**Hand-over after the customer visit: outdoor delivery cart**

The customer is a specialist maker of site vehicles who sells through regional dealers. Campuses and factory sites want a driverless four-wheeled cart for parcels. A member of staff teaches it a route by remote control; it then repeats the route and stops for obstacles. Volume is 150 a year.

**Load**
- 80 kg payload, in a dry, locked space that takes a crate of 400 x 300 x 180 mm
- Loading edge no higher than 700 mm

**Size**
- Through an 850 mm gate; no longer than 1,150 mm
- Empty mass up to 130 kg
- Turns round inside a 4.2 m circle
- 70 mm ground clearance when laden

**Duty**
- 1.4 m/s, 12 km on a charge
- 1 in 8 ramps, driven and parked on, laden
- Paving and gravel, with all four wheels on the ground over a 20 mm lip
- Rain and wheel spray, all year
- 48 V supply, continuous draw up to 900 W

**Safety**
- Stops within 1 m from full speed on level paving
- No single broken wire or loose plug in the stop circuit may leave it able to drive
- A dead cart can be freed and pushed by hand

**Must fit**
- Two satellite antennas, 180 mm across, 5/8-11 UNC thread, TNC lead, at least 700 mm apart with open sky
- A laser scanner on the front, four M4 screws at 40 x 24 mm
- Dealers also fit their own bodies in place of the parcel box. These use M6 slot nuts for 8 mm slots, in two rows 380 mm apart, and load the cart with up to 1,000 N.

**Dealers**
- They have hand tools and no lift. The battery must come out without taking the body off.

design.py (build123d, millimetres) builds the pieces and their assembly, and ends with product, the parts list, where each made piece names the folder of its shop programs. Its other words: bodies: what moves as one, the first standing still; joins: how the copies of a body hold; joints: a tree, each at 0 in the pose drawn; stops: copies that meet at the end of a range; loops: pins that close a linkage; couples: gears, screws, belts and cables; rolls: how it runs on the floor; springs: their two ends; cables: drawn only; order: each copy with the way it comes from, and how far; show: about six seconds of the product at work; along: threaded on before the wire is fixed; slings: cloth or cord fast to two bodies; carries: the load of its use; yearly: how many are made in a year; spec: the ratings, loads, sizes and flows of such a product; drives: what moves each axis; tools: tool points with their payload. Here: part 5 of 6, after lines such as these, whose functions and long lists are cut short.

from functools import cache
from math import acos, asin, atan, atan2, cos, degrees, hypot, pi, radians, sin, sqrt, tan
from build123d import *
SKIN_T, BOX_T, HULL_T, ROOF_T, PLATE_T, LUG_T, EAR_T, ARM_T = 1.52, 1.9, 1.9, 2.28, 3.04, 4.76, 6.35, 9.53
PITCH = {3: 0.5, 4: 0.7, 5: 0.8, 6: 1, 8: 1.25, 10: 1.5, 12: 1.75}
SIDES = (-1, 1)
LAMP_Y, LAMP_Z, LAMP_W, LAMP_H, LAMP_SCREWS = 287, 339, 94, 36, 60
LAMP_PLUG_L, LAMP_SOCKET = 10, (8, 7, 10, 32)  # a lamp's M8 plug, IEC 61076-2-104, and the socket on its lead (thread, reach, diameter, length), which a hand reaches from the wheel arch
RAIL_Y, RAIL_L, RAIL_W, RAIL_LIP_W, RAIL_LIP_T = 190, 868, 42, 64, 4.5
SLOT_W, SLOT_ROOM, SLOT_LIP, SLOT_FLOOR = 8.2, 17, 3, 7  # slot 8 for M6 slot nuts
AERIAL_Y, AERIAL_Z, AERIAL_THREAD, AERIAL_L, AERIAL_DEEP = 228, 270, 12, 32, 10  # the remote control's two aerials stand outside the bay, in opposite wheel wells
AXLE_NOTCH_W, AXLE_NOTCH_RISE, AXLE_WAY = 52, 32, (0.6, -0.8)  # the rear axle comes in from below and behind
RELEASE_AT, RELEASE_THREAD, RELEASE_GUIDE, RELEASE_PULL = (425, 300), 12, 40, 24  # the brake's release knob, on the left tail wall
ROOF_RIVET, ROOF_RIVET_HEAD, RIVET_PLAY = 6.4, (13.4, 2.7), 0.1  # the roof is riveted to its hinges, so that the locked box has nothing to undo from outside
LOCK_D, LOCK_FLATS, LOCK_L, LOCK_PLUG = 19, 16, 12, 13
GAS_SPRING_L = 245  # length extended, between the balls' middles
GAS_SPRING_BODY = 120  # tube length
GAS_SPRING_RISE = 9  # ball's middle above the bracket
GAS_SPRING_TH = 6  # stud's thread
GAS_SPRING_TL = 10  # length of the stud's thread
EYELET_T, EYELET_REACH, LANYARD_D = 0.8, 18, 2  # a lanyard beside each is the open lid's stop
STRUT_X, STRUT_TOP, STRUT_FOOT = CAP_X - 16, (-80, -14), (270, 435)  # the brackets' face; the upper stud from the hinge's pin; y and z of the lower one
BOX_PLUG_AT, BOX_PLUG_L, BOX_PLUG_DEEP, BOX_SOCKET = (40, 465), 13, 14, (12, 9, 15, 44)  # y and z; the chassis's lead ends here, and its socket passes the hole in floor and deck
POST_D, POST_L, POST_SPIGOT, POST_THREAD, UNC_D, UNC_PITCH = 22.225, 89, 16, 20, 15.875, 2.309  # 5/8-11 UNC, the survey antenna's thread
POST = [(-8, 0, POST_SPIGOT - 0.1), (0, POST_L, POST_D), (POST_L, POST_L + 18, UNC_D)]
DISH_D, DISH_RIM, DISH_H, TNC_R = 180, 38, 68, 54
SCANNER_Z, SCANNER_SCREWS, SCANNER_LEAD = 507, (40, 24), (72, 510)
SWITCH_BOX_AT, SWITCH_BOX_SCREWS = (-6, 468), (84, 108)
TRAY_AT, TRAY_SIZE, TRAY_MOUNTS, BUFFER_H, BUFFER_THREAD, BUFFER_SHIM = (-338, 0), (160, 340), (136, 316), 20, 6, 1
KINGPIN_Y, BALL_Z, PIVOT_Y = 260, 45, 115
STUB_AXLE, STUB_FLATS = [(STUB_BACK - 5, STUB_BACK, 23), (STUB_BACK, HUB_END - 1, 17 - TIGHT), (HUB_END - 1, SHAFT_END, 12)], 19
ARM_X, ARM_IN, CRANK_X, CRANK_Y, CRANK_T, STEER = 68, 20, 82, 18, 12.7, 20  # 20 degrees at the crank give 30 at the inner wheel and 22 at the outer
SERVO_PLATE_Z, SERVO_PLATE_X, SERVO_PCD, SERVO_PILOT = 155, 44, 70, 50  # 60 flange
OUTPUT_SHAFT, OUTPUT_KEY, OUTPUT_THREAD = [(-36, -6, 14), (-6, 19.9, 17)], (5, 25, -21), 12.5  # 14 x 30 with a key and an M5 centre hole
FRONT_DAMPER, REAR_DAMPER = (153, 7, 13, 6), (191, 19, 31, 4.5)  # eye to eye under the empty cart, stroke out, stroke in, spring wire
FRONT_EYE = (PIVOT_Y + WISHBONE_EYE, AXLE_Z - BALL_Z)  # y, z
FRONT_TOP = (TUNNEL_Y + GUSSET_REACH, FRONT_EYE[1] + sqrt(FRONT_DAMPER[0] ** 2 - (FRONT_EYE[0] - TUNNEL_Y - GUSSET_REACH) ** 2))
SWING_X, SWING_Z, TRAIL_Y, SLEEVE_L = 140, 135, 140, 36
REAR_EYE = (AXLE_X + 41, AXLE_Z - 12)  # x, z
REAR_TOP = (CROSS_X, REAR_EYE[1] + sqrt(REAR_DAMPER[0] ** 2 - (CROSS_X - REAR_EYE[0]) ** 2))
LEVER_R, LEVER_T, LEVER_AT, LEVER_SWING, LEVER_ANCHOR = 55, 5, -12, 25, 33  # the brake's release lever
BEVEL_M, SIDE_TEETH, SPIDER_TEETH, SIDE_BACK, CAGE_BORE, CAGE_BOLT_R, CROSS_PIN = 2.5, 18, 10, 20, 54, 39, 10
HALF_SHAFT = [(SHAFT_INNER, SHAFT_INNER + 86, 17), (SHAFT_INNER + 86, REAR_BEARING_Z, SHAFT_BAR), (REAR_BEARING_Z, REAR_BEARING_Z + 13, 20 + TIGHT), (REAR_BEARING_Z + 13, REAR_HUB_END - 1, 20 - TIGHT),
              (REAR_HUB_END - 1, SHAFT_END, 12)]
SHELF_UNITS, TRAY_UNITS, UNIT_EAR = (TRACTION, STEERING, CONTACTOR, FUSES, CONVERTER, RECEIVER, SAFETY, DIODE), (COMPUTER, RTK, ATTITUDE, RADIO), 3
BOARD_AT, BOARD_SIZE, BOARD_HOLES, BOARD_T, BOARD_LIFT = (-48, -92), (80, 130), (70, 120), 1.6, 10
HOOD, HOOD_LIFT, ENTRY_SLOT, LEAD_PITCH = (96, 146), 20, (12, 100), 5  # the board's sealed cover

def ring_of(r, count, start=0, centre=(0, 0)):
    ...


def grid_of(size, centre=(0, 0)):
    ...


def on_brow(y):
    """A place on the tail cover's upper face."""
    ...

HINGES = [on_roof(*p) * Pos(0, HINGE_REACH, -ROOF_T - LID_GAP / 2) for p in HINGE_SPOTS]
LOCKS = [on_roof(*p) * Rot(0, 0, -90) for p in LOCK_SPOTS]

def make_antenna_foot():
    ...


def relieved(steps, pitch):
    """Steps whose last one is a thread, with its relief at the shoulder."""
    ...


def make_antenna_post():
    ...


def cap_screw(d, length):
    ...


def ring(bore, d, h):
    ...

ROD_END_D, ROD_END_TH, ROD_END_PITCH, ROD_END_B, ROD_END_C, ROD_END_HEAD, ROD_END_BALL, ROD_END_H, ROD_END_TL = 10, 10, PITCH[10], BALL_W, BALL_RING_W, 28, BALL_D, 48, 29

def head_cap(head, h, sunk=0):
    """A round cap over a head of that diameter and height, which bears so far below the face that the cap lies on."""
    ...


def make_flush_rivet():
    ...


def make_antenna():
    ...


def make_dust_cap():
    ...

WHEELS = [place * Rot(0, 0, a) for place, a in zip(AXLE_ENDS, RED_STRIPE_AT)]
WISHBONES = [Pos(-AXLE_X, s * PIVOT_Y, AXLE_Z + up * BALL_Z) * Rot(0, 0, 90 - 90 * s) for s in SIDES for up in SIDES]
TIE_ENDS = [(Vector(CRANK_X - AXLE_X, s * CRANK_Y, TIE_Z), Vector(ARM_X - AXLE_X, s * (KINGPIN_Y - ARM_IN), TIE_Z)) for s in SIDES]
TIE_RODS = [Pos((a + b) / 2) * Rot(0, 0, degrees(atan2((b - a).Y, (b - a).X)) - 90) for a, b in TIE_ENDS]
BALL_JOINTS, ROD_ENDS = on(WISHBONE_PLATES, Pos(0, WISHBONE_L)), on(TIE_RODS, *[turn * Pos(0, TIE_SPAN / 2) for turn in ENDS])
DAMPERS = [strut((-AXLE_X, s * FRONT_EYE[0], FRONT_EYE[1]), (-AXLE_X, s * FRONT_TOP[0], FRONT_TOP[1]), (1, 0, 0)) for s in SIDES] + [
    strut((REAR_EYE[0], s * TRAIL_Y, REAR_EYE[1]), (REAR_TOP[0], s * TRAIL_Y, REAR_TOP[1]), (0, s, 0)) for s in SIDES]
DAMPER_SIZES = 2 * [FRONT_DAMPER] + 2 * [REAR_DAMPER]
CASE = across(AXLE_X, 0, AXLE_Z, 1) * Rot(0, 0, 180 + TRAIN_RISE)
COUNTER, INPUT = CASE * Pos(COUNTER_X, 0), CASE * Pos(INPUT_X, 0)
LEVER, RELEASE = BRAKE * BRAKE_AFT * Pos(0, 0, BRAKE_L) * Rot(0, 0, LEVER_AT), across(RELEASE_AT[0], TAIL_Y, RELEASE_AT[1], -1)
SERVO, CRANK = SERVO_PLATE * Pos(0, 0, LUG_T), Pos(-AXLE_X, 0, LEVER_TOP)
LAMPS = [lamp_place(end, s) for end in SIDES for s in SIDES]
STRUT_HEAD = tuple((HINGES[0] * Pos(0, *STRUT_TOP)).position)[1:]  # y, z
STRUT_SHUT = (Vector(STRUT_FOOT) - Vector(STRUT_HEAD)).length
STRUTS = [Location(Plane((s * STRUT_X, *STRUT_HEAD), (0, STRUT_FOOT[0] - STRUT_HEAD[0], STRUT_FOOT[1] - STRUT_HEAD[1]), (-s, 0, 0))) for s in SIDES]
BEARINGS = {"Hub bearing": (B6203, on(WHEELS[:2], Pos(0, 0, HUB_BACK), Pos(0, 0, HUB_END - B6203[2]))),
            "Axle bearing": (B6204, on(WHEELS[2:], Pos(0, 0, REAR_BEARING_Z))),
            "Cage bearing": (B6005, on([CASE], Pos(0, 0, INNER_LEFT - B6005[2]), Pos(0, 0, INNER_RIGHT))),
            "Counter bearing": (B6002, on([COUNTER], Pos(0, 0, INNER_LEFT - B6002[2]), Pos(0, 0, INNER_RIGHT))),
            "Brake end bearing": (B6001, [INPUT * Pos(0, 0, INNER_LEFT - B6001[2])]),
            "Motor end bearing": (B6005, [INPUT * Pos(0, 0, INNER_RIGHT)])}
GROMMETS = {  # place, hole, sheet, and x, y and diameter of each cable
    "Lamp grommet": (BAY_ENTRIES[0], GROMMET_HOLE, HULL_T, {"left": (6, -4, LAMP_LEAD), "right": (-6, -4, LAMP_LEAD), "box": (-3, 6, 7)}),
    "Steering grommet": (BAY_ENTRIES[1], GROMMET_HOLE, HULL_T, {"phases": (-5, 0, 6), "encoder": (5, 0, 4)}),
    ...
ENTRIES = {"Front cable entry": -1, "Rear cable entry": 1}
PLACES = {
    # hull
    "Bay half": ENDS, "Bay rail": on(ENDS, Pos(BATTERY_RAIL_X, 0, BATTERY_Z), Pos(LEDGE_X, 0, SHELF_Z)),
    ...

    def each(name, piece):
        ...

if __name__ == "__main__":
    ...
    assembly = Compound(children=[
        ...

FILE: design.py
        *each("Roof rivet cap", head_cap(*ROOF_RIVET_HEAD)),  # Roof rivet cap
        *each("Flush rivet", make_flush_rivet()),  # Flush rivet
        *each("Antenna foot", make_antenna_foot()),  # Antenna foot
        *each("Antenna post", make_antenna_post()),  # Antenna post
        *each("Antenna screw", cap_screw(8, 30)),  # Antenna screw
        *each("Antenna", make_antenna()),  # Antenna
        *each("Antenna rim", ring(DISH_D - 2, DISH_D + 1, 4)),  # Antenna rim
        *each("Dust cap", make_dust_cap()),  # Dust cap
    ])


# ================================================================ the product
def of(name, *numbers):
    """Copies by number; all of them if none is given."""
    return [f"{name}-{n}" for n in numbers or range(1, len(PLACES.get(name, "1")) + 1)]


def every(*names):
    return [copy for name in names for copy in of(name)]


def share(k, shares, *names):
    """The kth of so many equal shares of each piece's copies."""
    return [copy for name in names for copy in of(name)[k * len(of(name)) // shares:(k + 1) * len(of(name)) // shares]]


def xyz(v):
    return [round(c, 4) for c in v]


def spot(place, x=0, y=0, z=0):
    return xyz((place * Pos(x, y, z)).position)


def way(place, x=0, y=0, z=1):
    return xyz((place * Pos(x, y, z)).position - place.position)


def made(material, finish, *names, **more):
    return {name: {"folder": name.lower().replace(" ", "_"), "material": material, "finish": finish, **more} for name in names}


def standard(size, *names, **more):
    return {name: {"bought": size, **more} for name in names}


def bought(what, material, finish, grams, *threads, **more):
    return {"bought": what, "material": material, "finish": finish, "grams": grams, **({"threads": list(threads)} if threads else {}), **more}


def thread(d, z0, z1, at=(0, 0), male=False, pitch=None):
    return {"male": male, "d": d, "pitch": pitch or PITCH[d], "from": [*at, z0], "to": [*at, z1]}


NAVY, WHITE, PALE, BLACK, ZINC, ALU = "#171b2b paint", "#f1f1ee paint", "#e3e7f0 paint", "#1d1f26 paint", "zinc steel", "aluminium"
MOTOR_UNIT = "brushless motor 48 V 650 W, 3000 rpm, 2.07 N m, 80 flange, IP65, Hall sensors, 1024 count magnetic encoder"
SERVO_UNIT = "servo gear motor 48 V 200 W, 60 flange, IP65, planetary reducer 50:1, absolute encoder"
BRAKE_UNIT = "enclosed spring-applied brake 5 N m, 24 V 20 W, IP65, bore 11, 87 x 42, flange, with hand release lever and its switch, 1 NC"
RELEASE_UNIT = "stainless twist-lock pull knob M12 with Bowden cable, stroke 25"
FRONT_DAMPER_UNIT = "coil-over damper 160 x 20, with bump stop and two-rate spring 50/85 N/mm, free length 96"
REAR_DAMPER_UNIT = "coil-over damper 210 x 50, with bump stop and two-rate spring 8/18 N/mm, free length 146"
TYRE_UNIT = "pneumatic tyre 300 x 110 for an 8 inch split rim, with inner tube and flap, 120 kg"
HINGE_UNIT = "stainless strap hinge 38 x 160 x 2, fast pin 4"
STRUT_UNIT = "gas spring 6/15, stroke 90, length 245, 100 N, ball sockets"
LOCK_UNIT = "sealed cam lock 19 x 12, winged cam 24, white head with shutter, keyed alike"
BALL_JOINT_UNIT = "spherical plain bearing 10 x 26 x 14, series K, PTFE liner, 23 kN"
ROD_END_UNIT = "rod end M10, male, right-hand, bore 10, 14 kN"
STOP_UNIT = "low stainless emergency stop button 22 mm, 36 mm head, twist release, 2 NC on four cores, IP67, potted lead"
ANTENNA_UNIT, SCANNER_UNIT = "GNSS survey antenna 180, 5/8-11 UNC, TNC, 5 V", "2D laser scanner 270 degrees, 24 V 3 W, IP65"
SWITCH_UNIT = "IP66 switch box with smoked lid, main switch and two DC breakers 24 V 6 A"
HEAD_LAMP_UNIT, TAIL_LAMP_UNIT = (f"sealed LED lamp with M8 plug, {colour}, 24 V {watts} W" for colour, watts in (("white", 3), ("red", 2)))
LAMP_THREADS = [*[thread(4, 0, 5, (s * LAMP_SCREWS / 2, 0)) for s in SIDES], thread(8, -LAMP_PLUG_L, -SKIN_T - 1, male=True, pitch=1)]

pieces = {
    **made("mild steel S235", NAVY, "Bay half", "Nose tunnel", "Nose wall", "Nose plate", "Bumper brace", "Tail plate", "Tail wall", "Bay rail", "Servo ledge", "Damper gusset", "Damper lug", "Side tube", "Cross tube", "Tube cap"),
    **made("structural steel S355", NAVY, "Wishbone ear", "Axle ear"), **made("structural steel S355", BLACK, "Bumper"), **made("aluminium 5052-H32", NAVY, "Bay panel"),
    **made("mild steel S235", BLACK, "Bumper post", "Bumper step", "Tube flange", "Left axle tube", "Right axle tube", "Bearing cup", "Trailing arm", "Pivot sleeve"),
    **made("steel DC01", WHITE, "Deck", "Deck side", "Deck end"), **made("mild steel S235", WHITE, "Skirt pad", "Load stop"), **made("aluminium 5052-H32", WHITE, "Nose cover", "Tail cover", "Tail pocket", "Cover ear"),
    **made("aluminium 5052-H32", PALE, "Box tub", "Box front wall", "Box rear wall", "Box step wall", "Bulkhead", "Plug bracket", "Strut foot", "Roof", "Front gable", "Rear gable", "Step gable"),
    **made("stainless steel 304", "stainless steel", "Strut lug"), **made("stainless steel 420", "stainless steel", "Front pivot tube", "Rear pivot tube", "Damper sleeve"),
    **made("aluminium 5052-H32", ALU, "Box tray", "Driver shelf", "Board cover", "Skirt shim"), **made("aluminium 5052-H32", BLACK, "Valve rim half", "Rim half"),
    **made("aluminium 6063-T6", ALU, "Deck rail"), **made("aluminium 6061-T6", ALU, "Left case", "Right case"),
    **made("aluminium 6061-T6", ALU, "Antenna post", threads=[thread(UNC_D, *relieved(POST, UNC_PITCH)[-1][:2], male=True, pitch=UNC_PITCH)]),
    **made("aluminium 6061-T6", "black anodised aluminium", "Wishbone", "Damper spacer", "Antenna foot"),
    **made("structural steel S355", ZINC, "Knuckle", "Steering arm"), **made("mild steel S235", ZINC, "Servo plate", "Hub spacer"), **made("free-cutting steel 11SMnPb30", ZINC, "Tie rod"),
    **made("steel C45", ZINC, "Front hub", "Rear hub", "Steering crank"), **made("steel C45", "blackened steel", "Differential cage"),
    **made("alloy steel 42CrMo4", ZINC, "Stub axle", threads=[thread(12, *relieved(STUB_AXLE, PITCH[12])[-1][:2], male=True)]),
    **made("alloy steel 42CrMo4", ZINC, "Half shaft", threads=[thread(12, *relieved(HALF_SHAFT, PITCH[12])[-1][:2], male=True)]),
    **made("case-hardening steel 16MnCr5", "steel", "Input shaft", "Countershaft", "First wheel", "Final gear"),
    **made("ASA", "#15161c plastic", "Wheel cover"),
    **made("TPE", "#d02a35 plastic", "Red stripe", folder="stripe"), **made("TPE", "#e6e6e2 plastic", "White stripe", folder="stripe"),
    **made("FR4", "green", "Controller board"),
    **standard("ISO4762 M3x6", "Board screw"), **standard("ISO4762 M4x8", "Unit screw"), **standard("ISO4762 M4x50", "Brake screw"),
    **standard("ISO4762 M5x8", "Battery screw"), **standard("ISO4762 M5x10", "Cover screw"), **standard("ISO4762 M5x12", "Servo screw", "Shelf screw", "Crank end screw"),
    **standard("ISO4762 M5x16", "Wheel cover screw", "Motor screw"), **standard("ISO4762 M5x20", "Rail screw"),
    **standard("ISO4762 M6x10", "Tray screw"), **standard("ISO4762 M6x12", "Servo plate screw"), **standard("ISO4762 M6x16", "Rim bolt"),
    **standard("ISO4762 M6x20", "Flange screw", "Cage screw"), **standard("ISO4762 M6x55", "Case screw"),
    **standard("ISO4762 M8x20", "Bumper screw", "Steering stop"), **standard("ISO4762 M8x30", "Antenna screw"), **standard("ISO4762 M8x35", "Crank pinch screw"), **standard("ISO4762 M8x40", "Damper bolt"),
    **standard("ISO4762 M8x65", "Rear pivot bolt", finish=ZINC), **standard("ISO4762 M8x110", "Front pivot bolt", finish=ZINC), **standard("ISO4762 M8x100", "Wishbone bolt"), **standard("ISO4762 M10x30", "Kingpin bolt"),
    **standard("ISO4017 M10x30", "Tie rod bolt"),
    **standard("ISO7380 M3x10", "Charge socket screw"), **standard("ISO7380 M4x6", "Lamp screw"), **standard("ISO7380 M4x8", "Wall screw"), **standard("ISO7380 M5x8", "Bay panel screw", finish="blackened steel"),
    **standard("ISO7380 M6x12", "Slot screw", finish=ZINC), **standard("ISO7380 M6x20", "Skirt screw", finish=ZINC), **standard("ISO7380 M4x10", "Hinge leaf screw", finish=ZINC),
    **standard("ISO10511 M3", "Charge socket nut"), **standard("ISO10511 M4", "Hinge nut"), **standard("ISO7040 M6", "Rim nut", "Whip nut"), **standard("ISO7040 M8", "Damper nut", "Pivot nut"), **standard("ISO7040 M12", "Hub nut"),
    **standard("ISO4032 M6", "Strut nut"), **standard("ISO4032 M8", "Steering stop nut"), **standard("ISO4035 M10", "Jam nut"), **standard("ISO7089 M12", "Hub washer"), **standard("ISO2338 6x20", "Case dowel"),
    **standard("ISO2338 8x20", "Flange dowel"), **standard("CLINCH M5", "Bay nut", "Cover nut"), **standard("STUD M6x8", "Clinch stud"),
    **{f"{name} {part}": {"bought": f"BEARING {size}"} for name, size in zip(BEARINGS, (6203, 6204, 6005, 6002, 6001, 6005)) for part in ("inner", "outer")},
    "Hub key": bought("parallel key DIN 6885 A 6 x 6 x 32", "steel C45", "steel", 9), "Wheel key": bought("parallel key DIN 6885 A 5 x 5 x 12", "steel C45", "steel", 2),
    "Brake key": bought("parallel key DIN 6885 A 4 x 4 x 14", "steel C45", "steel", 2), "Heavy washer": bought("heavy washer DIN 7349 M12, 13 x 30 x 6", ZINC, ZINC, 27),
    "Wheel bolt": bought("hex flange bolt M8 x 16, class 8.8, zinc plated, DIN 6921", "steel, class 8.8", ZINC, 15.9, thread(8, -2.5, -16, male=True)),
    "Rivet nut": bought("blind rivet nut M5, reduced head, sheet 0.5-3, steel", ZINC, ZINC, 1.6, thread(5, -6.4, -11.9)),
    "Crank washer": bought("large washer DIN 440 M5, 5.5 x 18 x 2", ZINC, ZINC, 3.6),
    "Mount shim": bought("shim ring 6 x 12 x 1, steel, DIN 988", "steel", "steel", 0.7), "Cable tie": bought("UV-stabilised nylon tie, 4.8 wide, 200 long", "pa66", "black plastic", 1.5),
    "Cross pin": bought("hardened dowel pin 10 m6 x 65, steel, ISO 8734", "bearing steel 100Cr6", "steel", 40),
    "Cage circlip": bought("shaft circlip DIN 471 70 x 2.5, groove 67 x 2.65", "spring steel", "blackened steel", 22, flexible=True),
    "Circlip": bought("internal circlip DIN 472 47 x 1.75", "spring steel", "blackened steel", 7, flexible=True),
    "Axle seal": bought("rotary shaft seal 17 x 30 x 7, type A, nbr", "rubber NBR", "black rubber", 6), "Input seal": bought("rotary shaft seal 12 x 22 x 7, type A, nbr", "rubber NBR", "black rubber", 4),
    "Breather": bought("breather plug M8", "brass", "brass", 10, thread(8, -9, 0, male=True)),
    "Pivot bush": bought("flanged composite bush 12 x 14 x 12, flange 20", "steel, bronze and PTFE", "bronze", 4.9),
    "Rod end": bought(ROD_END_UNIT, ZINC, ZINC, 37, thread(ROD_END_TH, -ROD_END_H, ROD_END_TL - ROD_END_H, male=True)), "Rod end ball": bought(ROD_END_UNIT, "bearing steel", "chrome", 17),
    "Rod end spacer": bought("hardened spacer for a rod end, 10 x 15 x 2", "steel", ZINC, 1.5),
    "Ball joint ring": bought(BALL_JOINT_UNIT, "steel", "steel", 22), "Ball joint ball": bought(BALL_JOINT_UNIT, "bearing steel", "chrome", 17),
    "Front damper body": bought(FRONT_DAMPER_UNIT, "aluminium", "black anodised aluminium", 150), "Front damper rod": bought(FRONT_DAMPER_UNIT, "steel", "chrome", 120),
    "Front damper spring": bought(FRONT_DAMPER_UNIT, "spring steel", "#b3242b paint", 180), "Rear damper spring": bought(REAR_DAMPER_UNIT, "spring steel", "#b3242b paint", 177),
    "Rear damper body": bought(REAR_DAMPER_UNIT, "aluminium", "black anodised aluminium", 175), "Rear damper rod": bought(REAR_DAMPER_UNIT, "steel", "chrome", 135),
    "Side gear": bought("differential bevel gear, module 2.5, 18 teeth, forged and hardened", "case-hardening steel 16MnCr5", "blackened steel", 90),
    "Spider gear": bought("differential bevel pinion, module 2.5, 10 teeth, forged and hardened", "case-hardening steel 16MnCr5", "blackened steel", 20),
    "Side gear washer": bought("thrust washer 24 x 42 x 1.5, bronze", "phosphor bronze", "bronze", 12), "Spider washer": bought("thrust washer 10 x 20 x 1.5, bronze", "phosphor bronze", "bronze", 3),
    "Traction motor": bought(MOTOR_UNIT, "aluminium", "black paint", 1900), "Traction rotor": bought(MOTOR_UNIT, "steel", "steel", 700), "Traction encoder": bought(MOTOR_UNIT, "PA6", "grey plastic", 40),
    "Brake": bought(BRAKE_UNIT, "mild steel S235", ZINC, 1080), "Brake disc": bought(BRAKE_UNIT, "steel hub, aluminium disc with linings", "black linings", 80), "Brake lever": bought(BRAKE_UNIT, "mild steel S235", ZINC, 50),
    "Release guide": bought(RELEASE_UNIT, "stainless steel 304", "stainless steel", 24, thread(RELEASE_THREAD, -12, 0, male=True, pitch=1)), "Release knob": bought(RELEASE_UNIT, "PA6", "black plastic", 16),
    "Release nut": bought("panel nut M12 x 1", "brass", "chrome", 2, thread(RELEASE_THREAD, 0, 3, pitch=1)),
    "Steering servo": bought(SERVO_UNIT, "aluminium", "black paint", 2000, *[thread(5, 0, 10, p) for p in ring_of(SERVO_PCD / 2, 4, 45)]),
    "Steering output": bought(SERVO_UNIT, "steel", "steel", 80, thread(5, OUTPUT_SHAFT[0][0], OUTPUT_SHAFT[0][0] + OUTPUT_THREAD)),
    "Tyre": bought(TYRE_UNIT, "rubber NR", "black rubber", 1900), "Tyre flap": bought(TYRE_UNIT, "rubber NR", "black rubber", 170),
    "Tyre valve": bought("bent valve TR87 of the inner tube", "brass", "brass", 12),
    "Battery": bought("LiFePO4 battery pack 48 V 20 Ah with protection board, thermistor, on/off input and charge counter on CAN", "aluminium", "#2a4a8a paint", 11000),
    "Traction driver": bought("brushless motor driver 48 V, 20 A rated, 45 A peak, CAN, safe torque off", "aluminium", "black anodised aluminium", 520),
    "Steering driver": bought("servo driver 48 V, 7 A rated, 15 A peak, CAN, safe torque off", "aluminium", "black anodised aluminium", 290),
    "Contactor": bought("DC contactor 60 V 100 A with precharge and mirror contact, coil 24 V 4 W", "PBT-GF30", "black plastic", 260),
    "Safety relay": bought("potted emergency stop relay 24 V 2 W, two channels with cross-fault detection, monitored reset, three contacts 6 A, PL e", "PA6", "#e3b80f plastic", 200),
    "Charge diode": bought("potted ideal diode 80 V 15 A", "aluminium", "black anodised aluminium", 30),
    "Fuse block": bought("fuse block 58 V with minus bar and lid: main 40 A, converter 10 A, charger 10 A", "PA6-GF30", "#a8261f plastic", 150),
    "Converter": bought("DC-DC converter 48 V to 24 V 10 A", "aluminium", ALU, 380), "Remote receiver": bought("remote control receiver 2.4 GHz with two aerial sockets, S.BUS, 5 V", "ABS", "black plastic", 18),
    "Remote aerial": bought("stub aerial 2.4 GHz for a 12 hole, IP67, with coaxial lead, 50 ohm", "ASA", "black plastic", 14, thread(AERIAL_THREAD, -8, 0, male=True, pitch=1)),
    "Aerial nut": bought("panel nut M12 x 1", "brass", "chrome", 2, thread(AERIAL_THREAD, 0, 3, pitch=1)),
    "Computer": bought("sealed fanless navigation computer 24 V 30 W with CAN, Ethernet and USB", "aluminium", "dark grey paint", 1100),
    "Satellite receiver": bought("two-antenna RTK receiver, USB 5 V 2 W", "aluminium", "#2a4a8a paint", 220),
    "Inertial unit": bought("inertial unit, nine axes, USB 5 V", "aluminium", "#d9731a paint", 60), "Data radio": bought("data radio with SMA socket, USB 5 V 2 W", "aluminium", "black paint", 110),
    "Scanner": bought(SCANNER_UNIT, "aluminium", "#59625f paint", 210, *[thread(4, 0, 8, p) for p in grid_of(SCANNER_SCREWS)]), "Scanner window": bought(SCANNER_UNIT, "PC", "black plastic", 40),
    "Switch box": bought(SWITCH_UNIT, "ASA", "#cfd3d6 plastic", 480, *[thread(4, 0, 7, p) for p in grid_of(SWITCH_BOX_SCREWS)]), "Switch box lid": bought(SWITCH_UNIT, "PC", "#3a3640 plastic", 90),
    "Antenna": bought(ANTENNA_UNIT, "ASA", "#f4f6f4 plastic", 430, thread(UNC_D, 0, 20, pitch=UNC_PITCH)), "Antenna rim": bought(ANTENNA_UNIT, "TPE", "#5a5e62 plastic", 5),
    "Dust cap": bought("tethered dust cap for a TNC socket", "PVC", "black plastic", 3),
    "Whip": bought("whip antenna 285 with M6 stud and SMA lead, 50 ohm", "stainless steel 304", "black paint", 45, thread(6, -10, 0, male=True)),
    "Head lamp": bought(HEAD_LAMP_UNIT, "PC", "black plastic", 28, *LAMP_THREADS), "Head lamp lens": bought(HEAD_LAMP_UNIT, "PC", "#d5e0f2 plastic", 7),
    "Tail lamp": bought(TAIL_LAMP_UNIT, "PC", "black plastic", 28, *LAMP_THREADS), "Tail lamp lens": bought(TAIL_LAMP_UNIT, "PC", "#d8323c plastic", 7),
    "Lamp socket": bought("moulded cable socket M8 A, 3 pins, straight, 60 V 3 A, IP67", "TPU", "black plastic", 5, thread(8, 0, LAMP_SOCKET[1], pitch=1)),
    "Box socket": bought("moulded cable socket M12 A, 4 pins, straight, 250 V 4 A, IP67", "TPU", "black plastic", 14, thread(12, 0, BOX_SOCKET[1], pitch=1)),
    "Box plug": bought("panel plug M12 A, 4 pins, front mount, 250 V 4 A, potted lead", "brass", "chrome", 20, thread(16, -10, 0, male=True, pitch=1), thread(12, 3, BOX_PLUG_L, male=True, pitch=1)),
    "Box plug nut": bought("panel nut M16 x 1", "brass", "chrome", 3, thread(16, 0, 3, pitch=1)),
    # the tail panel's back faces the open axle bay, so each of its units is sealed on both sides
    "Stop button": bought(STOP_UNIT, "stainless steel 304", "stainless steel", 42, thread(22, -12, 0, male=True, pitch=1.5)), "Stop button head": bought(STOP_UNIT, "PA6", "red plastic", 9),
    "Stop button nut": bought("panel nut M22 x 1.5", "brass", "chrome", 8, thread(22, 0, 5, pitch=1.5)),
    **{f"{name} button": bought(f"stainless {action} push button for a 22.2 hole, head 25, 5 A, IP67, potted lead", "stainless steel 304", "stainless steel", 34, thread(22, -16, 0, male=True, pitch=1))
       for name, action in (("Start", "momentary"), ("Power", "latching"))},
    "Push button nut": bought("panel nut M22 x 1", "brass", "chrome", 5, thread(22, 0, 3, pitch=1)),
    "Accessory socket": bought("four-pin panel socket 16 mm with cap, 24 V 5 A and CAN, IP67, potted lead", "PA6", "black plastic", 14, thread(16, -12, 0, male=True, pitch=1)),
    "Service socket": bought("circular panel socket 16 mm, four pins, IP67, potted lead", "zinc", "chrome", 14, thread(16, -12, 0, male=True, pitch=1)),
    "Socket nut": bought("panel nut M16 x 1", "brass", "chrome", 3, thread(16, 0, 3, pitch=1)),
    "Charge socket": bought("flanged charge socket with cap, 58 V 10 A, pilot contact 1 NC, IP67, potted lead", "PA6", "black plastic", 24), "Display": bought("snap-in CAN battery gauge, 24 V, potted", "ABS", "black plastic", 14),
    "Slot nut": bought("slot nut, slot 8, M6", ZINC, ZINC, 14, thread(6, -5.5, SLOT_LIP - 0.5)),
    "Standoff": bought("hexagon standoff M3 x 10, male-female", "brass", "brass", 2, thread(3, -6, 0, male=True), thread(3, BOARD_LIFT - 7, BOARD_LIFT)),
    "Cover standoff": bought("hexagon standoff M3 x 20, male-female", "brass", "brass", 4, thread(3, -6, 0, male=True), thread(3, HOOD_LIFT - 7, HOOD_LIFT)),
    **{name: bought("slit cable entry strip for a 12 x 100 slot, bores 15% under its cables", "rubber EPDM", "black rubber", 9) for name in ENTRIES},
    "Rubber mount": bought("rubber buffer mount 20 x 20 M6, two tapped holes", "rubber NR", "black rubber", 17, thread(6, 0, BUFFER_THREAD), thread(6, BUFFER_H, BUFFER_H - BUFFER_THREAD)),

    **{name: bought(f"slit sealing grommet for a {hole} hole, bores 15% under cables of {', '.join(f'{d:g}' for *_, d in bores.values())}", "rubber EPDM",
                    "white rubber" if "roof" in name else "black rubber", round(hole**2 / 140)) for name, (_, hole, _, bores) in GROMMETS.items()},
    **{name: bought(f"self-adhesive soft EPDM foam tape {size}", "foam", "black rubber", grams) for name, size, grams in (("Roof gasket", "20 x 12", 48), ("Hinge gasket", "10 x 12", 8), ("Rail seal", "6 x 3", 2), ("Board cover seal", "6 x 3", 1))},
    "Hinge leaf": bought(HINGE_UNIT, "stainless steel 304", "stainless steel", 28), "Hinge strap": bought(HINGE_UNIT, "stainless steel 304", "stainless steel", 74),
    "Roof rivet": bought("sealed blind rivet 6.4 x 12, dome, stainless, grip 3 to 6", "stainless steel 304", "stainless steel", 5, set=True),
    "Flush rivet": bought("sealed blind rivet 4 x 10, countersunk 90 degrees, stainless, painted head, grip 3.5 to 5", "stainless steel 304", PALE, 1.3, set=True),
    "Gas spring tube": bought(STRUT_UNIT, "mild steel S235", "black paint", 66), "Gas spring rod": bought(STRUT_UNIT, "steel C35", "chrome", 34),
    **{f"Gas spring {end} stud": bought(STRUT_UNIT, ZINC, ZINC, 6, thread(GAS_SPRING_TH, 0, -GAS_SPRING_TL, (x, 0), male=True)) for end, x in (("tube", 0), ("rod", GAS_SPRING_L))},
    "Lid lanyard": bought("braided polyethylene cord lanyard 2 mm, 242 between its two crimped eyelets M6, 2 kN", "cord", "black fabric", 3),
    "Lock barrel": bought(LOCK_UNIT, "zinc", WHITE, 14, thread(LOCK_D, 0, -LOCK_L, male=True, pitch=1)), "Lock plug": bought(LOCK_UNIT, "zinc", WHITE, 12),
    "Lock cam": bought(LOCK_UNIT, ZINC, ZINC, 10), "Lock nut": bought(LOCK_UNIT, ZINC, ZINC, 3, thread(LOCK_D, 0, 2.5, pitch=1)),
    "Side trunking": bought("self-adhesive trunking 16 x 25 with lid", "PVC", "white plastic", 80), "Rear trunking": bought("self-adhesive trunking 30 x 25 with lid", "PVC", "white plastic", 60),
    "Lead clip": bought("self-adhesive stand-off cable clip", "PA6", "white plastic", 2),
    "Bumper plug": bought("ribbed plug for 1 1/4 inch square tube", "LDPE", "black plastic", 9),
    "Skirt screw cap": bought("push-on cap for a sunk M6 button head", "LDPE", "#f1f1ee plastic", 1), "Roof rivet cap": bought("push-on cap for a 6.4 dome head", "LDPE", "#f1f1ee plastic", 1),
}

# ---------------------------------------------------------------- bodies and joints
SIDE_NAMES, END_NAMES = ("left", "right"), ("front", "rear")
CORNERS = [f"{end} {side}" for end in END_NAMES for side in SIDE_NAMES]
WHEEL_PIECES = ("Tyre", "Tyre flap", "Tyre valve", "Valve rim half", "Rim half", "Rim bolt", "Rim nut", "Wheel bolt", "Wheel cover", "Wheel cover screw", "Red stripe", "White stripe")
bodies = {
    "frame": of("Bay half"),
    "steering crank": every("Steering crank", "Steering output", "Crank pinch screw", "Crank washer", "Crank end screw") + of("Rod end ball", 1, 3) + of("Tie rod bolt", 1, 3) + of("Rod end spacer", 1, 3),
    "rear axle": every("Left case", "Right case", "Breather", "Case dowel", "Case screw", "Input seal", "Traction motor", "Traction encoder", "Motor screw", "Brake", "Brake screw", "Tube flange",
                       "Axle seal", "Flange dowel", "Flange screw", "Left axle tube", "Right axle tube", "Bearing cup", "Circlip", "Trailing arm", "Pivot sleeve", *[f"{name} outer" for name in list(BEARINGS)[1:]])
    + of("Pivot bush", 9, 10, 11, 12) + of("Damper bolt", 5, 6) + of("Damper nut", 5, 6),
    "cage": every("Final gear", "Differential cage", "Cage screw", "Cross pin", "Cage circlip", "Cage bearing inner", "Side gear washer", "Spider washer"),
    "countershaft": every("Countershaft", "First wheel", "Wheel key", "Counter bearing inner"),
    "motor shaft": every("Input shaft", "Traction rotor", "Brake key", "Brake disc", "Brake end bearing inner", "Motor end bearing inner"),
    "spider 1": ["Spider gear-1"], "spider 2": ["Spider gear-2"], "brake lever": of("Brake lever"), "release knob": of("Release knob"),
    "lid": every("Roof", "Front gable", "Rear gable", "Step gable", "Roof gasket", "Hinge gasket", "Hinge strap", "Strut lug", "Gas spring tube stud", "Roof rivet", "Roof rivet cap", "Flush rivet",
                 "Lock barrel", "Lock nut", "Lead clip", "Front roof grommet", "Rear roof grommet", "Whip", "Whip nut", "Antenna foot", "Antenna post", "Antenna screw", "Antenna", "Antenna rim", "Dust cap") + of("Strut nut", 1, 3),
    **{f"lock {k + 1}": share(k, 3, "Lock plug", "Lock cam") for k in range(3)},
    **{f"{end} strut {part}": of(f"Gas spring {part}", k + 1) for k, end in enumerate(END_NAMES) for part in ("tube", "rod")},
}
for k, side in enumerate(SIDE_NAMES):
    for n, level in ((2 * k, "lower"), (2 * k + 1, "upper")):
        bodies[f"{side} {level} wishbone"] = share(n, 4, "Wishbone", "Ball joint ring") + share(n, 6, "Pivot bush")
    bodies[f"{side} lower wishbone"] += share(k, 2, "Wishbone bolt", "Damper sleeve", "Damper spacer") + of("Damper nut", 7 + k)
    bodies[f"{side} tie rod"] = share(k, 2, "Tie rod", "Rod end", "Jam nut")
    bodies[f"{side} knuckle"] = (share(k, 2, "Knuckle", "Steering arm", "Stub axle", "Hub spacer", "Hub bearing inner", "Hub washer", "Kingpin bolt", "Ball joint ball") + share(k, 4, "Hub nut")
                                 + of("Rod end ball", 2 + 2 * k) + of("Tie rod bolt", 2 + 2 * k) + of("Rod end spacer", 2 + 2 * k))
    bodies[f"front {side} wheel"] = share(k, 4, *WHEEL_PIECES) + share(k, 2, "Front hub", "Hub bearing outer")
    bodies[f"rear {side} wheel"] = share(2 + k, 4, *WHEEL_PIECES, "Hub nut") + share(k, 2, "Heavy washer", "Rear hub", "Hub key", "Half shaft", "Axle bearing inner", "Side gear")
DAMPER_COPIES = [[f"{end} damper {part}-{n}" for part in ("rod", "body", "spring")] for end in ("Front", "Rear") for n in (1, 2)]
for corner, copies in zip(CORNERS, DAMPER_COPIES):
    bodies[f"{corner} damper rod"], bodies[f"{corner} damper"] = copies[:1], copies[1:]


def travel(pivot, eye, top, damper):
    """The angles at which an arm's damper is fully out and fully in."""
    a, b = hypot(eye[0] - pivot[0], eye[1] - pivot[1]), hypot(top[0] - pivot[0], top[1] - pivot[1])
    opening = lambda length: degrees(acos((a * a + b * b - length * length) / (2 * a * b)))
    return [round(opening(damper[0]) - opening(damper[0] + stroke), 2) for stroke in (damper[1], -damper[2])]


def joint(name, kind, on, moves, at, axis, span=None, **more):
    return {"name": name, "type": kind, "on": on, "moves": moves, "at": list(at), "axis": list(axis), **({"range": span} if span else {}), **more}


X, Y, Z = (1, 0, 0), (0, 1, 0), (0, 0, 1)
FRONT_TRAVEL, REAR_TRAVEL = travel((PIVOT_Y, FRONT_EYE[1]), FRONT_EYE, FRONT_TOP, FRONT_DAMPER), travel((SWING_X, SWING_Z), REAR_EYE, REAR_TOP, REAR_DAMPER)
# The two gas springs give 20 N m against the lid's 16 when it is shut, and 10 against 5 when it is open: unlocked, it rises until the lanyards are taut, 3 short of their stroke, and stays there.
LANYARD_SLACK = (pi / 2 - 1) * (STRUT_SHUT - 2 * EYELET_REACH)
LID_OPEN = -travel(spot(HINGES[0])[1:], STRUT_HEAD, STRUT_FOOT, (STRUT_SHUT, LANYARD_SLACK, 0))[0]
UNLOCKED = {f"lock {k + 1}": 90 for k in range(3)}
joints = [
    joint("steer", "hinge", "frame", "steering crank", spot(CRANK), Z, [-STEER, STEER]),
    joint("rear bump", "hinge", "frame", "rear axle", (SWING_X, 0, SWING_Z), (0, -1, 0), REAR_TRAVEL, holds_by="load"),  # two coil-overs carry it, and road and payload move it
    joint("drive", "hinge", "rear axle", "cage", spot(CASE), Y),
    joint("countershaft", "hinge", "rear axle", "countershaft", spot(COUNTER), Y),
    joint("motor", "hinge", "rear axle", "motor shaft", spot(INPUT), Y),
    joint("differential", "hinge", "cage", "rear left wheel", spot(CASE, z=-SIDE_BACK), Y),
    joint("right half shaft", "hinge", "cage", "rear right wheel", spot(CASE, z=SIDE_BACK), Y),
    *[joint(f"spider {k + 1}", "hinge", "cage", f"spider {k + 1}", spot(place, z=20), way(place)) for k, place in enumerate(PLACES["Spider gear"])],
    joint("brake release", "slide", "frame", "release knob", spot(RELEASE), way(RELEASE), [0, RELEASE_PULL], holds_by=every("Release guide", "Release knob")),  # pulled out and twisted, it frees the axle
    joint("brake lever", "hinge", "rear axle", "brake lever", spot(LEVER), way(LEVER), [0, LEVER_SWING]),
    joint("lid", "hinge", "frame", "lid", spot(HINGES[0]), (-1, 0, 0), [0, LID_OPEN], after=UNLOCKED),
    *[joint(name, "hinge", "lid", name, spot(place), way(place, z=s), [0, 90], holds_by=share(k, 3, "Lock barrel", "Lock plug")) for k, (name, place, s) in enumerate(zip(UNLOCKED, LOCKS, (1, -1, -1)))],
]
loops, stops = [], [{"joint": "lid", "at": 0, "between": every("Roof gasket", "Box tub")}]
for end, place in zip(END_NAMES, STRUTS):
    joints += [joint(f"{end} strut foot", "hinge", "frame", f"{end} strut rod", spot(place, STRUT_SHUT, 0, GAS_SPRING_RISE), X, [-15, 15]),
               joint(f"{end} strut", "slide", f"{end} strut rod", f"{end} strut tube", spot(place, GAS_SPRING_BODY, 0, GAS_SPRING_RISE), way(place, -1, 0, 0), [0, round(GAS_SPRING_L - STRUT_SHUT, 2)])]
    loops.append({"between": [f"{end} strut tube", "lid"], "at": spot(place, z=GAS_SPRING_RISE), "axis": X})
for k, (side, s) in enumerate(zip(SIDE_NAMES, SIDES)):
    joints += [
        joint(f"{side} bump", "hinge", "frame", f"{side} lower wishbone", spot(WISHBONES[2 * k]), (s, 0, 0), FRONT_TRAVEL, holds_by="load"),  # its coil-over carries it, and road and payload move it
        joint(f"{side} upper pivot", "hinge", "frame", f"{side} upper wishbone", spot(WISHBONES[2 * k + 1]), (s, 0, 0), FRONT_TRAVEL),
        joint(f"{side} kingpin", "ball", f"{side} lower wishbone", f"{side} knuckle", spot(BALL_JOINTS[2 * k]), Z, {"tilt": [-13, 13], "lean": [-13, 13], "turn": [[-24, 33], [-33, 24]][k]}),
        joint(f"{side} tie rod", "ball", "steering crank", f"{side} tie rod", xyz(TIE_ENDS[k][0]), Z, {"tilt": [-13, 13], "lean": [-13, 13], "turn": [-30, 30]}),
        joint(f"front {side} wheel", "hinge", f"{side} knuckle", f"front {side} wheel", spot(WHEELS[k]), Y),
    ]
    loops += [{"between": [f"{side} upper wishbone", f"{side} knuckle"], "at": spot(BALL_JOINTS[2 * k + 1]), "axis": Z, "type": "ball"},
              {"between": [f"{side} tie rod", f"{side} knuckle"], "at": xyz(TIE_ENDS[k][1]), "axis": Z, "type": "ball"}]
for k, (corner, place, (length, droop, stroke, _)) in enumerate(zip(CORNERS, DAMPERS, DAMPER_SIZES)):
    arm, bump, ends = (f"{SIDE_NAMES[k]} lower wishbone", f"{SIDE_NAMES[k]} bump", FRONT_TRAVEL) if k < 2 else ("rear axle", "rear bump", REAR_TRAVEL)
    joints += [joint(f"{corner} damper eye", "hinge", "frame", f"{corner} damper", spot(place, z=length), way(place, *X), [-12, 12]),
               joint(f"{corner} damper", "slide", f"{corner} damper", f"{corner} damper rod", spot(place, z=42 + stroke), way(place), [-droop, stroke])]
    loops.append({"between": [f"{corner} damper rod", arm], "at": spot(place), "axis": way(place, *X)})
    stops += [{"joint": bump, "at": end, "between": DAMPER_COPIES[k][:2]} for end in ends]


# ---------------------------------------------------------------- joins
def joined(how, ones, others):
    """Each of ones with its equal share of others."""
    return [[ones[k * len(ones) // len(others)], other, how] for k, other in enumerate(others)]


# Every screw without a lock nut goes in with medium thread locker, and what is screwed or riveted through the box or the board's cover is bedded on sealant, as are the antennas' feet; neither is drawn
joins = [
    # hull and frame: MIG fillet welds, stitched on the sheet
    [*of("Bay half"), "weld"], *joined("weld", of("Bay half"), of("Bay rail")), *joined("weld", of("Bay half"), of("Side tube")),
    ["Bay half-1", "Nose tunnel-1", "weld"], *joined("weld", of("Bay half", 2), every("Tail wall", "Axle ear")),
    *joined("weld", of("Nose tunnel"), every("Nose wall", "Nose plate", "Bumper brace", "Servo ledge", "Wishbone ear", "Damper gusset")), *joined("weld", of("Cross tube", 1), of("Nose wall")),
    *joined("weld", of("Nose wall"), of("Damper gusset")), *joined("weld", of("Side tube", 2, 1), of("Damper gusset")), *joined("weld", of("Cross tube", 3), of("Damper lug")),
    *joined("weld", of("Tail plate"), of("Tail wall")), *joined("weld", of("Tail wall"), of("Side tube", 3, 4)),
    *joined("weld", of("Cross tube", 1, 3), of("Side tube")), *joined("weld", of("Cross tube", 2), of("Side tube")), *joined("weld", 2 * of("Cross tube"), of("Tube cap")),
    *joined("weld", of("Nose plate"), of("Bumper brace")),
    *joined("crimp", of("Side tube", 2, 1, 2, 1, 3, 4, 3, 4), of("Rivet nut")), *joined("tie", of("Cross tube", 1, 3), of("Cable tie")),
    *joined("weld", of("Bumper"), of("Bumper post")), *joined("weld", of("Bumper"), of("Bumper step")), *joined("press", of("Bumper"), of("Bumper plug")),
    # covers, box and roof: TIG
    *joined("weld", every("Nose cover", "Tail cover"), of("Cover ear")), ["Tail cover-1", "Tail pocket-1", "weld"], ["Display-1", "Tail pocket-1", "snap"],
    *joined("weld", of("Deck"), every("Deck side", "Deck end")), *joined("weld", of("Deck side"), 2 * of("Deck end")), *joined("weld", of("Deck side"), of("Skirt pad")),
    *joined("weld", of("Box tub"), every("Box front wall", "Box rear wall", "Box step wall", "Bulkhead", "Strut foot")), ["Bulkhead-1", "Plug bracket-1", "weld"],
    *joined("weld", of("Hinge strap"), of("Strut lug")), *joined("crimp", 2 * of("Hinge strap"), every("Roof rivet", "Flush rivet")),
    *joined("weld", of("Roof"), every("Front gable", "Rear gable", "Step gable")), *joined("glue", of("Roof"), every("Roof gasket", "Hinge gasket", "Lead clip")),
    *joined("glue", every("Box tub", "Box rear wall"), every("Side trunking", "Rear trunking")), *joined("glue", of("Deck rail"), of("Rail seal")), ["Driver shelf-1", "Board cover seal-1", "glue"],
    *joined("press", of("Bay half"), of("Bay nut")), *joined("press", of("Cover ear"), of("Cover nut")), *joined("press", of("Box tub"), of("Clinch stud")),  # self-clinching
    *joined("press", every("Skirt screw", "Roof rivet"), every("Skirt screw cap", "Roof rivet cap")),  # they snap over the heads' rims
    *joined("snap", of("Bay half", 1, 1, 2, 2) + every("Deck", "Box front wall", "Box rear wall", "Roof", "Roof"), every(*GROMMETS)), *joined("snap", of("Board cover"), every(*ENTRIES)),
    # wheels and front axle
    *joined("press", 2 * of("Tyre"), every("Valve rim half", "Rim half")),  # the inner tube's air holds the beads against the rim's lips
    *joined("glue", of("Tyre"), of("Tyre valve")),  # the valve is vulcanised to the inner tube and comes with it
    *joined("snap", of("Wheel cover"), of("Red stripe")), *joined("snap", of("Wheel cover"), of("White stripe")),
    *joined("weld", of("Knuckle"), of("Steering arm")), *joined("press", of("Wishbone"), of("Ball joint ring")), *joined("press", of("Front hub"), of("Hub bearing outer")),
    *joined("press", every("Wishbone", "Pivot sleeve"), of("Pivot bush")), ["Steering crank-1", "Steering output-1", "clamp"],
    # rear axle: the case is packed with fluid grease, and its joint face, flanges, motor face and brake face are closed with anaerobic sealant; neither is drawn
    *joined("weld", every("Left axle tube", "Right axle tube"), of("Tube flange")), *joined("weld", every("Left axle tube", "Right axle tube"), of("Bearing cup")),
    *joined("weld", every("Left axle tube", "Right axle tube"), of("Trailing arm")), *joined("weld", of("Pivot sleeve"), of("Trailing arm")),
    *joined("press", of("Tube flange"), of("Axle seal")), *joined("press", of("Half shaft"), of("Axle bearing inner")),
    *joined("press", of("Left case"), every("Case dowel", "Input seal")), *joined("press", of("Tube flange"), of("Flange dowel")),
    *joined("press", every("Final gear", "Differential cage"), of("Cage bearing inner")), *joined("press", of("Countershaft"), of("Counter bearing inner")),
    *joined("press", of("Input shaft"), every("Brake end bearing inner", "Motor end bearing inner")), ["Countershaft-1", "First wheel-1", "press"],
]


# ---------------------------------------------------------------- order of assembly
def put(copies, source=Z, distance=60, then=()):
    """From that way and so far; then lists the moves that lead on out of a tight place."""
    way_in = {"path": [xyz(Vector(source) * distance), *map(xyz, then)]} if then else {"from": xyz(source), "travel": distance}
    return {"put": [copies] if isinstance(copies, str) else list(copies), **way_in}


def drive(copies, distance=40, then=()):
    """Steps that bring copies in along their own z, those of one direction together."""
    ways = {}
    for copy in copies:
        name, _, number = copy.rpartition("-")
        ways.setdefault(tuple(way(PLACES[name][int(number) - 1])), []).append(copy)
    return [put(together, source, distance, then) for source, together in ways.items()]


def group(name, first, steps, source, distance, then=()):
    """Built aside on its first copies, then brought in as one."""
    return [{"group": name, "steps": [{"put": first}, *steps]}, put("@" + name, source, distance, then)]


BELOW, LEFT, AHEAD = (0, 0, -1), (0, -1, 0), (-1, 0, 0)
rings = lambda name, n: [f"{name} inner-{n}", f"{name} outer-{n}"]


def hull_steps():
    steps = [{"put": of("Bay half", 1)}, put("Bay half-2", X), *drive(of("Bay nut"), 20), put(of("Bay rail", 1, 3), Z, 290), put(of("Bay rail", 2, 4), Z, 150),
             put(of("Axle ear"), X), put(of("Nose tunnel"), AHEAD), put(of("Servo ledge"), Z, 130)]
    for k, s in enumerate(SIDES):
        steps.append(put(share(k, 2, "Wishbone ear", "Damper gusset"), (0, s, 0)))
    return steps + [put(of("Nose wall")), put(of("Bumper brace"), AHEAD, 90), put(of("Nose plate"), AHEAD), put(of("Tail wall"), X), put(of("Tail plate"), X), put(of("Side tube")), put(of("Cross tube")),
                    put(of("Damper lug"), BELOW, 40), *drive(of("Tube cap")), *drive(of("Rivet nut"), 20)]


def end_steps(k):
    out, back = [(AHEAD, X), (X, AHEAD)][k]
    ears = [step for n in (2 * k, 2 * k + 1) for step in group(f"cover ear {n + 1}", share(n, 4, "Cover ear"), drive(share(n, 4, "Cover nut"), 10), back, 60)]
    panel = [put(of("Tail pocket"), back), put(every("Stop button", "Stop button head"), way(on_brow(0))),
             *drive(every("Start button", "Power button", "Accessory socket", "Service socket", "Charge socket", "Display")),
             *drive(every("Stop button nut", "Push button nut", "Socket nut", "Charge socket screw"), 50), *drive(of("Charge socket nut"), 30)]
    return [*group(f"bumper {k + 1}", share(k, 2, "Bumper"), [put(share(k, 2, "Bumper post"), back), put(share(k, 2, "Bumper step")), *drive(share(k, 2, "Bumper plug"))], out, 60),
            *drive(share(k, 2, "Bumper screw")), *group(f"end cover {k + 1}", [["Nose cover-1"], ["Tail cover-1"]][k], ears + panel * k, out, 90), *drive(share(k, 2, "Cover screw"), 20)]


def axle_side_steps(k):
    out, back, name = (0, SIDES[k], 0), (0, -SIDES[k], 0), SIDE_NAMES[k]
    tube = [put(share(k, 2, "Tube flange"), back), *[put(arm, out, 160) for arm in share(k, 2, "Trailing arm")], put(share(k, 2, "Pivot sleeve"), out), put(share(k, 2, "Bearing cup"), out), put(share(k, 2, "Axle seal"), back),
            put(share(k, 2, "Flange dowel"), back, 20), *drive(share(4 + k, 6, "Pivot bush"), 14), *drive(share(k, 2, "Rear pivot tube"), 45)]
    return [*group(f"{name} axle tube", of(f"{name.title()} axle tube"), tube, out, 40), *drive(share(k, 2, "Flange screw"), 26),
            *group(f"{name} half shaft", share(k, 2, "Half shaft"), [put(rings("Axle bearing", k + 1), out, 90)], out, 290), put(share(k, 2, "Circlip"), out, 80),
            put(share(k, 2, "Hub key"), way(WHEELS[2 + k], *X), 20), put(share(k, 2, "Rear hub"), out, 80), *drive(share(k, 2, "Heavy washer")), *drive(share(2 + k, 4, "Hub nut"))]


def rear_axle_steps():
    """The shafts take their bearings first, and go into the case in mesh."""
    keyed = way(CASE, *X)
    train = [put("Side gear washer-2", LEFT), put("Side gear-2", LEFT), put(of("Spider washer"), LEFT), put(of("Spider gear"), LEFT), put(of("Cross pin"), keyed, 80), put(of("Cage circlip"), Y, 50),
             put("Side gear-1", LEFT), put("Side gear washer-1", LEFT), put(of("Final gear"), LEFT), *drive(of("Cage screw")), put(rings("Cage bearing", 1), LEFT, 20), put(rings("Cage bearing", 2), Y, 20),
             *group("countershaft", of("Countershaft"), [put(of("Wheel key"), keyed, 20), put(of("First wheel"), LEFT), put(rings("Counter bearing", 1), LEFT, 20), put(rings("Counter bearing", 2), Y, 20)], keyed, 60),
             *group("input shaft", of("Input shaft"), [put(rings("Brake end bearing", 1), LEFT, 50), put(rings("Motor end bearing", 1), Y, 20)], keyed, 40)]
    steps = [put(of("Case dowel"), Y), *group("gear train", of("Differential cage"), train, Y, 110), put(of("Input seal"), LEFT), *group("right case", of("Right case"), [put(of("Breather"), Y)], Y, 80),
             *drive(of("Case screw"), 90), put(every("Traction motor", "Traction rotor", "Traction encoder"), Y), *drive(of("Motor screw"), 120),
             put(of("Brake key"), keyed, 20), put(every("Brake", "Brake disc", "Brake lever"), LEFT), *drive(of("Brake screw"), 60), *axle_side_steps(0), *axle_side_steps(1)]
    return [*group("rear axle", of("Left case"), steps, (AXLE_WAY[0], 0, AXLE_WAY[1]), 100, [(0, 0, -120)]), *drive(of("Rear pivot bolt"), 90), *drive(of("Pivot nut", 5, 6), 16, [(0, 0, -120)]),
            *[put(copies, X, 30, [(0, -40 * s, 0), (-12, 0, 0), (0, 0, -330)]) for copies, s in zip(DAMPER_COPIES[2:], SIDES)],
            *drive(of("Damper bolt", 3, 4), 42, [(-60, 0, 0), (0, 0, 90)]), *drive(of("Damper nut", 3, 4), 16, [(0, 0, -330)]),
            *drive(of("Damper bolt", 5, 6), 50, [(0, 0, -120)]), *drive(of("Damper nut", 5, 6), 16, [(0, 0, -120)]),
            put(every("Release guide", "Release knob"), LEFT, 50), *drive(of("Release nut"), 70, [(0, 0, -20), (-10, 0, 0), (0, 0, -300)])]


def front_steps(k):
    """From the top down, while the nose is still open to a straight driver."""
    out, back, side, lower, upper = (0, SIDES[k], 0), (0, -SIDES[k], 0), SIDE_NAMES[k], 2 * k, 2 * k + 1
    bearings = lambda n: [put(share(n, 4, "Ball joint ring", "Ball joint ball"), way(BALL_JOINTS[n]), 30), *drive(share(n, 6, "Pivot bush"), 14), *drive(share(n, 4, "Front pivot tube"), 90)]
    pivot = lambda n: [*drive(share(n, 4, "Front pivot bolt"), 115), *drive(share(n, 6, "Pivot nut"), 16)]
    steps = [*group(f"{side} upper wishbone", share(upper, 4, "Wishbone"), bearings(upper), out, 130), *pivot(upper),
             *group(f"{side} damper", DAMPER_COPIES[k], drive(share(k, 2, "Damper sleeve"), 40) + drive(share(k, 2, "Damper spacer"), 25), way(DAMPERS[k], *BELOW), 175),
             *drive(of("Damper bolt", k + 1), 45), *drive(of("Damper nut", k + 1), 16),
             *group(f"{side} knuckle", share(k, 2, "Knuckle"), [put(share(k, 2, "Steering arm"), X, 30), put(share(k, 2, "Stub axle"), back, 100)], BELOW, 5, [Vector(out) * 80]),
             *drive(share(upper, 4, "Kingpin bolt"), 32), *group(f"{side} lower wishbone", share(lower, 4, "Wishbone"), bearings(lower), BELOW, 40), *pivot(lower),
             *drive(share(k, 2, "Wishbone bolt"), 101), *drive(of("Damper nut", 7 + k), 20), *drive(share(lower, 4, "Kingpin bolt"), 32)]
    along, inward = way(TIE_RODS[k], *Y), way(TIE_RODS[k], *LEFT)
    ends = [step for n, source, into in ((2 * k, inward, along), (2 * k + 1, along, inward))
            for step in group(f"rod end {n + 1}", share(n, 4, "Rod end", "Rod end ball"), [put(share(n, 4, "Jam nut"), into, 30)], source, 30)]
    return steps + [*drive(share(k, 2, "Rod end spacer"), 10), *group(f"{side} tie rod", share(k, 2, "Tie rod"), ends, Z, 5, [Vector(along) * 280]),
                    *drive(share(k, 2, "Tie rod bolt"), 31), put(of("Hub spacer", 2 * k + 1), out, 80),
                    *group(f"{side} hub", share(k, 2, "Front hub"), [put(rings("Hub bearing", 2 * k + 1), back), put(of("Hub spacer", 2 * k + 2), out), put(rings("Hub bearing", 2 * k + 2), out)], out, 70),
                    *drive(share(k, 2, "Hub washer")), *drive(share(k, 4, "Hub nut"))]


def wheel_steps(k):
    out = way(WHEELS[k])
    rim = [put(share(k, 4, "Tyre", "Tyre flap"), out, 120), put(of("Tyre valve", k + 1), way(WHEELS[k], *AHEAD), 11, [Vector(out) * -60]),
           put(of("Rim half", k + 1), out, 70), *drive(share(k, 4, "Rim bolt"), 60), *drive(share(k, 4, "Rim nut"), 60)]
    return [*group(f"{CORNERS[k]} wheel", of("Valve rim half", k + 1), rim, out, 140), *drive(share(k, 4, "Wheel bolt"), 70), *drive(share(k, 4, "Wheel cover"), 70),
            *drive(share(k, 4, "Wheel cover screw"), 70), *drive(share(k, 4, "Red stripe", "White stripe"), 20)]


def top_steps():
    steps = []
    for k, nuts in enumerate((of("Slot nut", 1, 2, 3, 4), of("Slot nut", 5, 6, 7))):
        steps += group(f"{SIDE_NAMES[k]} rail", share(k, 2, "Deck rail"), [*[put(copy, X, RAIL_L) for copy in nuts], put(share(k, 2, "Rail seal"), Z, 10)], Z, 40)
    lamps = [put(share(k, 2, f"{name} lamp", f"{name} lamp lens"), way(LAMPS[2 * n + k]), 20) for n, name in enumerate(("Head", "Tail")) for k in (0, 1)]
    tray = [put(every("Computer", "Satellite receiver", "Inertial unit", "Data radio")), *drive(of("Unit screw")[2 * len(SHELF_UNITS):], 70)]
    box = [put(of("Bulkhead"), AHEAD, 240), put(of("Plug bracket"), AHEAD, 40), put(of("Strut foot"), (0, -0.6, 0.8), 50), put(every("Box front wall", "Box rear wall", "Box step wall"), Z, 260),
           put(of("Clinch stud"), BELOW, 20), *drive(every("Box plug", "Box plug nut"), 20, [(-40, 0, 0), (0, 0, 200)]),
           *drive(every("Scanner grommet", "Switch box grommet"), 20), put(every("Scanner", "Scanner window"), AHEAD),
           put(every("Switch box", "Switch box lid"), X), *drive(of("Wall screw"), 20, [(0, 0, 240)]), put(of("Mount shim"), Z, 20), put(of("Rubber mount"), Z, 30)]
    fittings, up_and_out = [put(of("Rear trunking"), AHEAD, 10, [(0, -30, 0), (0, 0, 200)]), put(of("Side trunking"), LEFT, 30, [(0, 0, 200)])], [(0, -120, 0), (0, 0, 240)]
    for k, end in enumerate(END_NAMES):
        fittings += [*group(f"{end} hinge", share(k, 2, "Hinge leaf", "Hinge strap"), [put(share(k, 2, "Strut lug"), BELOW, 20)], Z, 50), *drive(share(k, 2, "Hinge leaf screw"), 20),
                     *drive(share(k, 2, "Hinge nut"), 30, up_and_out), put(share(k, 2, "Lid lanyard"), LEFT, 60, [(0, 0, 240)]),
                     put(share(k, 2, "Gas spring tube", "Gas spring rod", "Gas spring tube stud", "Gas spring rod stud"), way(STRUTS[k]), 20, [(0, 0, 220)]), *drive(share(k, 2, "Strut nut"), 12, [(0, -120, 0), (-60 * SIDES[k], 0, 0), (0, 0, 240)])]
    roof = [put(every("Front gable", "Rear gable", "Step gable"), BELOW, 40), put(every("Roof gasket", "Hinge gasket", "Lead clip"), BELOW, 40), *drive(every("Front roof grommet", "Rear roof grommet"), 20),
            *[put(share(k, 3, "Lock barrel", "Lock plug"), way(lock), 20) for k, lock in enumerate(LOCKS)], *drive(of("Lock nut"), 20), put(of("Lock cam"), BELOW, 20),
            put(of("Antenna foot")), put(of("Antenna post")), *drive(of("Antenna screw")),
            *[put(share(k, 2, "Antenna", "Antenna rim")) for k in (0, 1)], put(of("Dust cap"), Y, 30), put(of("Whip")), *drive(of("Whip nut"))]
    deck = [put("Deck side-1", LEFT), put("Deck side-2", Y), put("Deck end-1", AHEAD), put("Deck end-2", X), *drive(of("Skirt pad"), 20), *lamps, *drive(of("Lamp screw"), 12)]
    shims = [put(of("Skirt shim", *[3 * k + n for n in stations]), BELOW, drop, [(0, s * 80, 0)]) for k, s in enumerate(SIDES) for stations, drop in (((1, 3), 50), ((2,), 100))]
    return steps + [*drive(of("Rail screw"), 30), {"put": of("Cable tie"), "in_place": "tied"}, *group("deck", of("Deck"), deck, Z, 130),
                    *shims, *drive(of("Skirt screw"), 24), *drive(of("Skirt screw cap"), 10), *drive(of("Lamp socket"), 10, [(0, 0, -50)]),
                    put(of("Load stop")), *group("box", of("Box tub"), box, Z, 40), *drive(of("Slot screw"), 20), *drive(of("Deck grommet"), 20), *drive(of("Box socket"), 15), *fittings,
                    *group("box tray", of("Box tray"), tray, Z, 260), *drive(of("Tray screw"), 20),
                    *group("roof", of("Roof"), roof, Y, 11, [(0, 0, 60)]), *drive(every("Roof rivet", "Flush rivet"), 20), *drive(of("Roof rivet cap"), 10)]


# Each weldment is finished and coated before bought parts other than its clinch fasteners go on, and the hubs are warmed to take their bearings; the steps don't say so
order = [
    *hull_steps(), *end_steps(1), *rear_axle_steps(),
    *group("steering gear", of("Servo plate"), [put(every("Steering servo", "Steering output")), *drive(of("Servo screw")), *drive(of("Steering stop")), *drive(of("Steering stop nut")),
                                               put(of("Steering crank"), BELOW, 40), *drive(of("Crank washer"), 10), *drive(of("Crank end screw"), 20), *drive(of("Crank pinch screw"))], Z, 250),
    *drive(of("Servo plate screw"), 20), *front_steps(0), *front_steps(1), *end_steps(0),
    *drive(of("Remote aerial"), 15), *drive(of("Aerial nut"), 20), put(of("Battery"), LEFT, 560), *drive(of("Battery screw"), 20),
    *group("driver shelf", of("Driver shelf"), [
        put(every("Traction driver", "Steering driver", "Contactor", "Fuse block", "Converter", "Remote receiver", "Safety relay", "Charge diode")), *drive(of("Unit screw")[:2 * len(SHELF_UNITS)], 60),
        put(of("Board cover seal")), *drive(of("Standoff")), put(of("Controller board")), *drive(of("Cover standoff")), put(of("Board cover")), *drive(of("Board screw")), *drive(every(*ENTRIES), 10)], LEFT, 560),
    *drive(of("Shelf screw"), 20), *drive(every(*list(GROMMETS)[:4]), 12), *[put(of("Bay panel", k + 1), (0, s, 0), 70) for k, s in enumerate(SIDES)], *drive(of("Bay panel screw"), 12),
    *[step for k in range(4) for step in wheel_steps(k)], *top_steps(),
]


# ---------------------------------------------------------------- cables
def lead(d, colour, *corners, rides=(), onto="frame", bend=None):
    """A cable along straight runs, with bends of 3.5 diameters unless a radius is given. rides: the bodies of its first points; its last corner and its end ride on the body onto."""
    points = [Vector(p) for p in corners]
    runs = [b - a for a, b in zip(points, points[1:])]
    carriers = [*rides, *["frame"] * (len(points) - len(rides) - 2), onto, onto]
    through = [[carriers[0], xyz(points[0]), xyz(runs[0].normalized())]]
    for k, (before, after) in enumerate(zip(runs, runs[1:]), 1):
        room = [run.length * (0.9 if end else 0.49) for run, end in ((before, k == 1), (after, k == len(runs) - 1))]
        reach = min(max((bend or 3.5 * d) * tan(radians(before.get_angle(after)) / 2), 2 * d), *room)
        through += [[carriers[k], xyz(points[k] + run.normalized() * s * reach), xyz(run.normalized())] for run, s in ((before, -1), (after, 1))]
    return {"d": d, "finish": f"{colour} rubber", "through": through + [[carriers[len(runs)], xyz(points[-1]), xyz(runs[-1].normalized())]]}
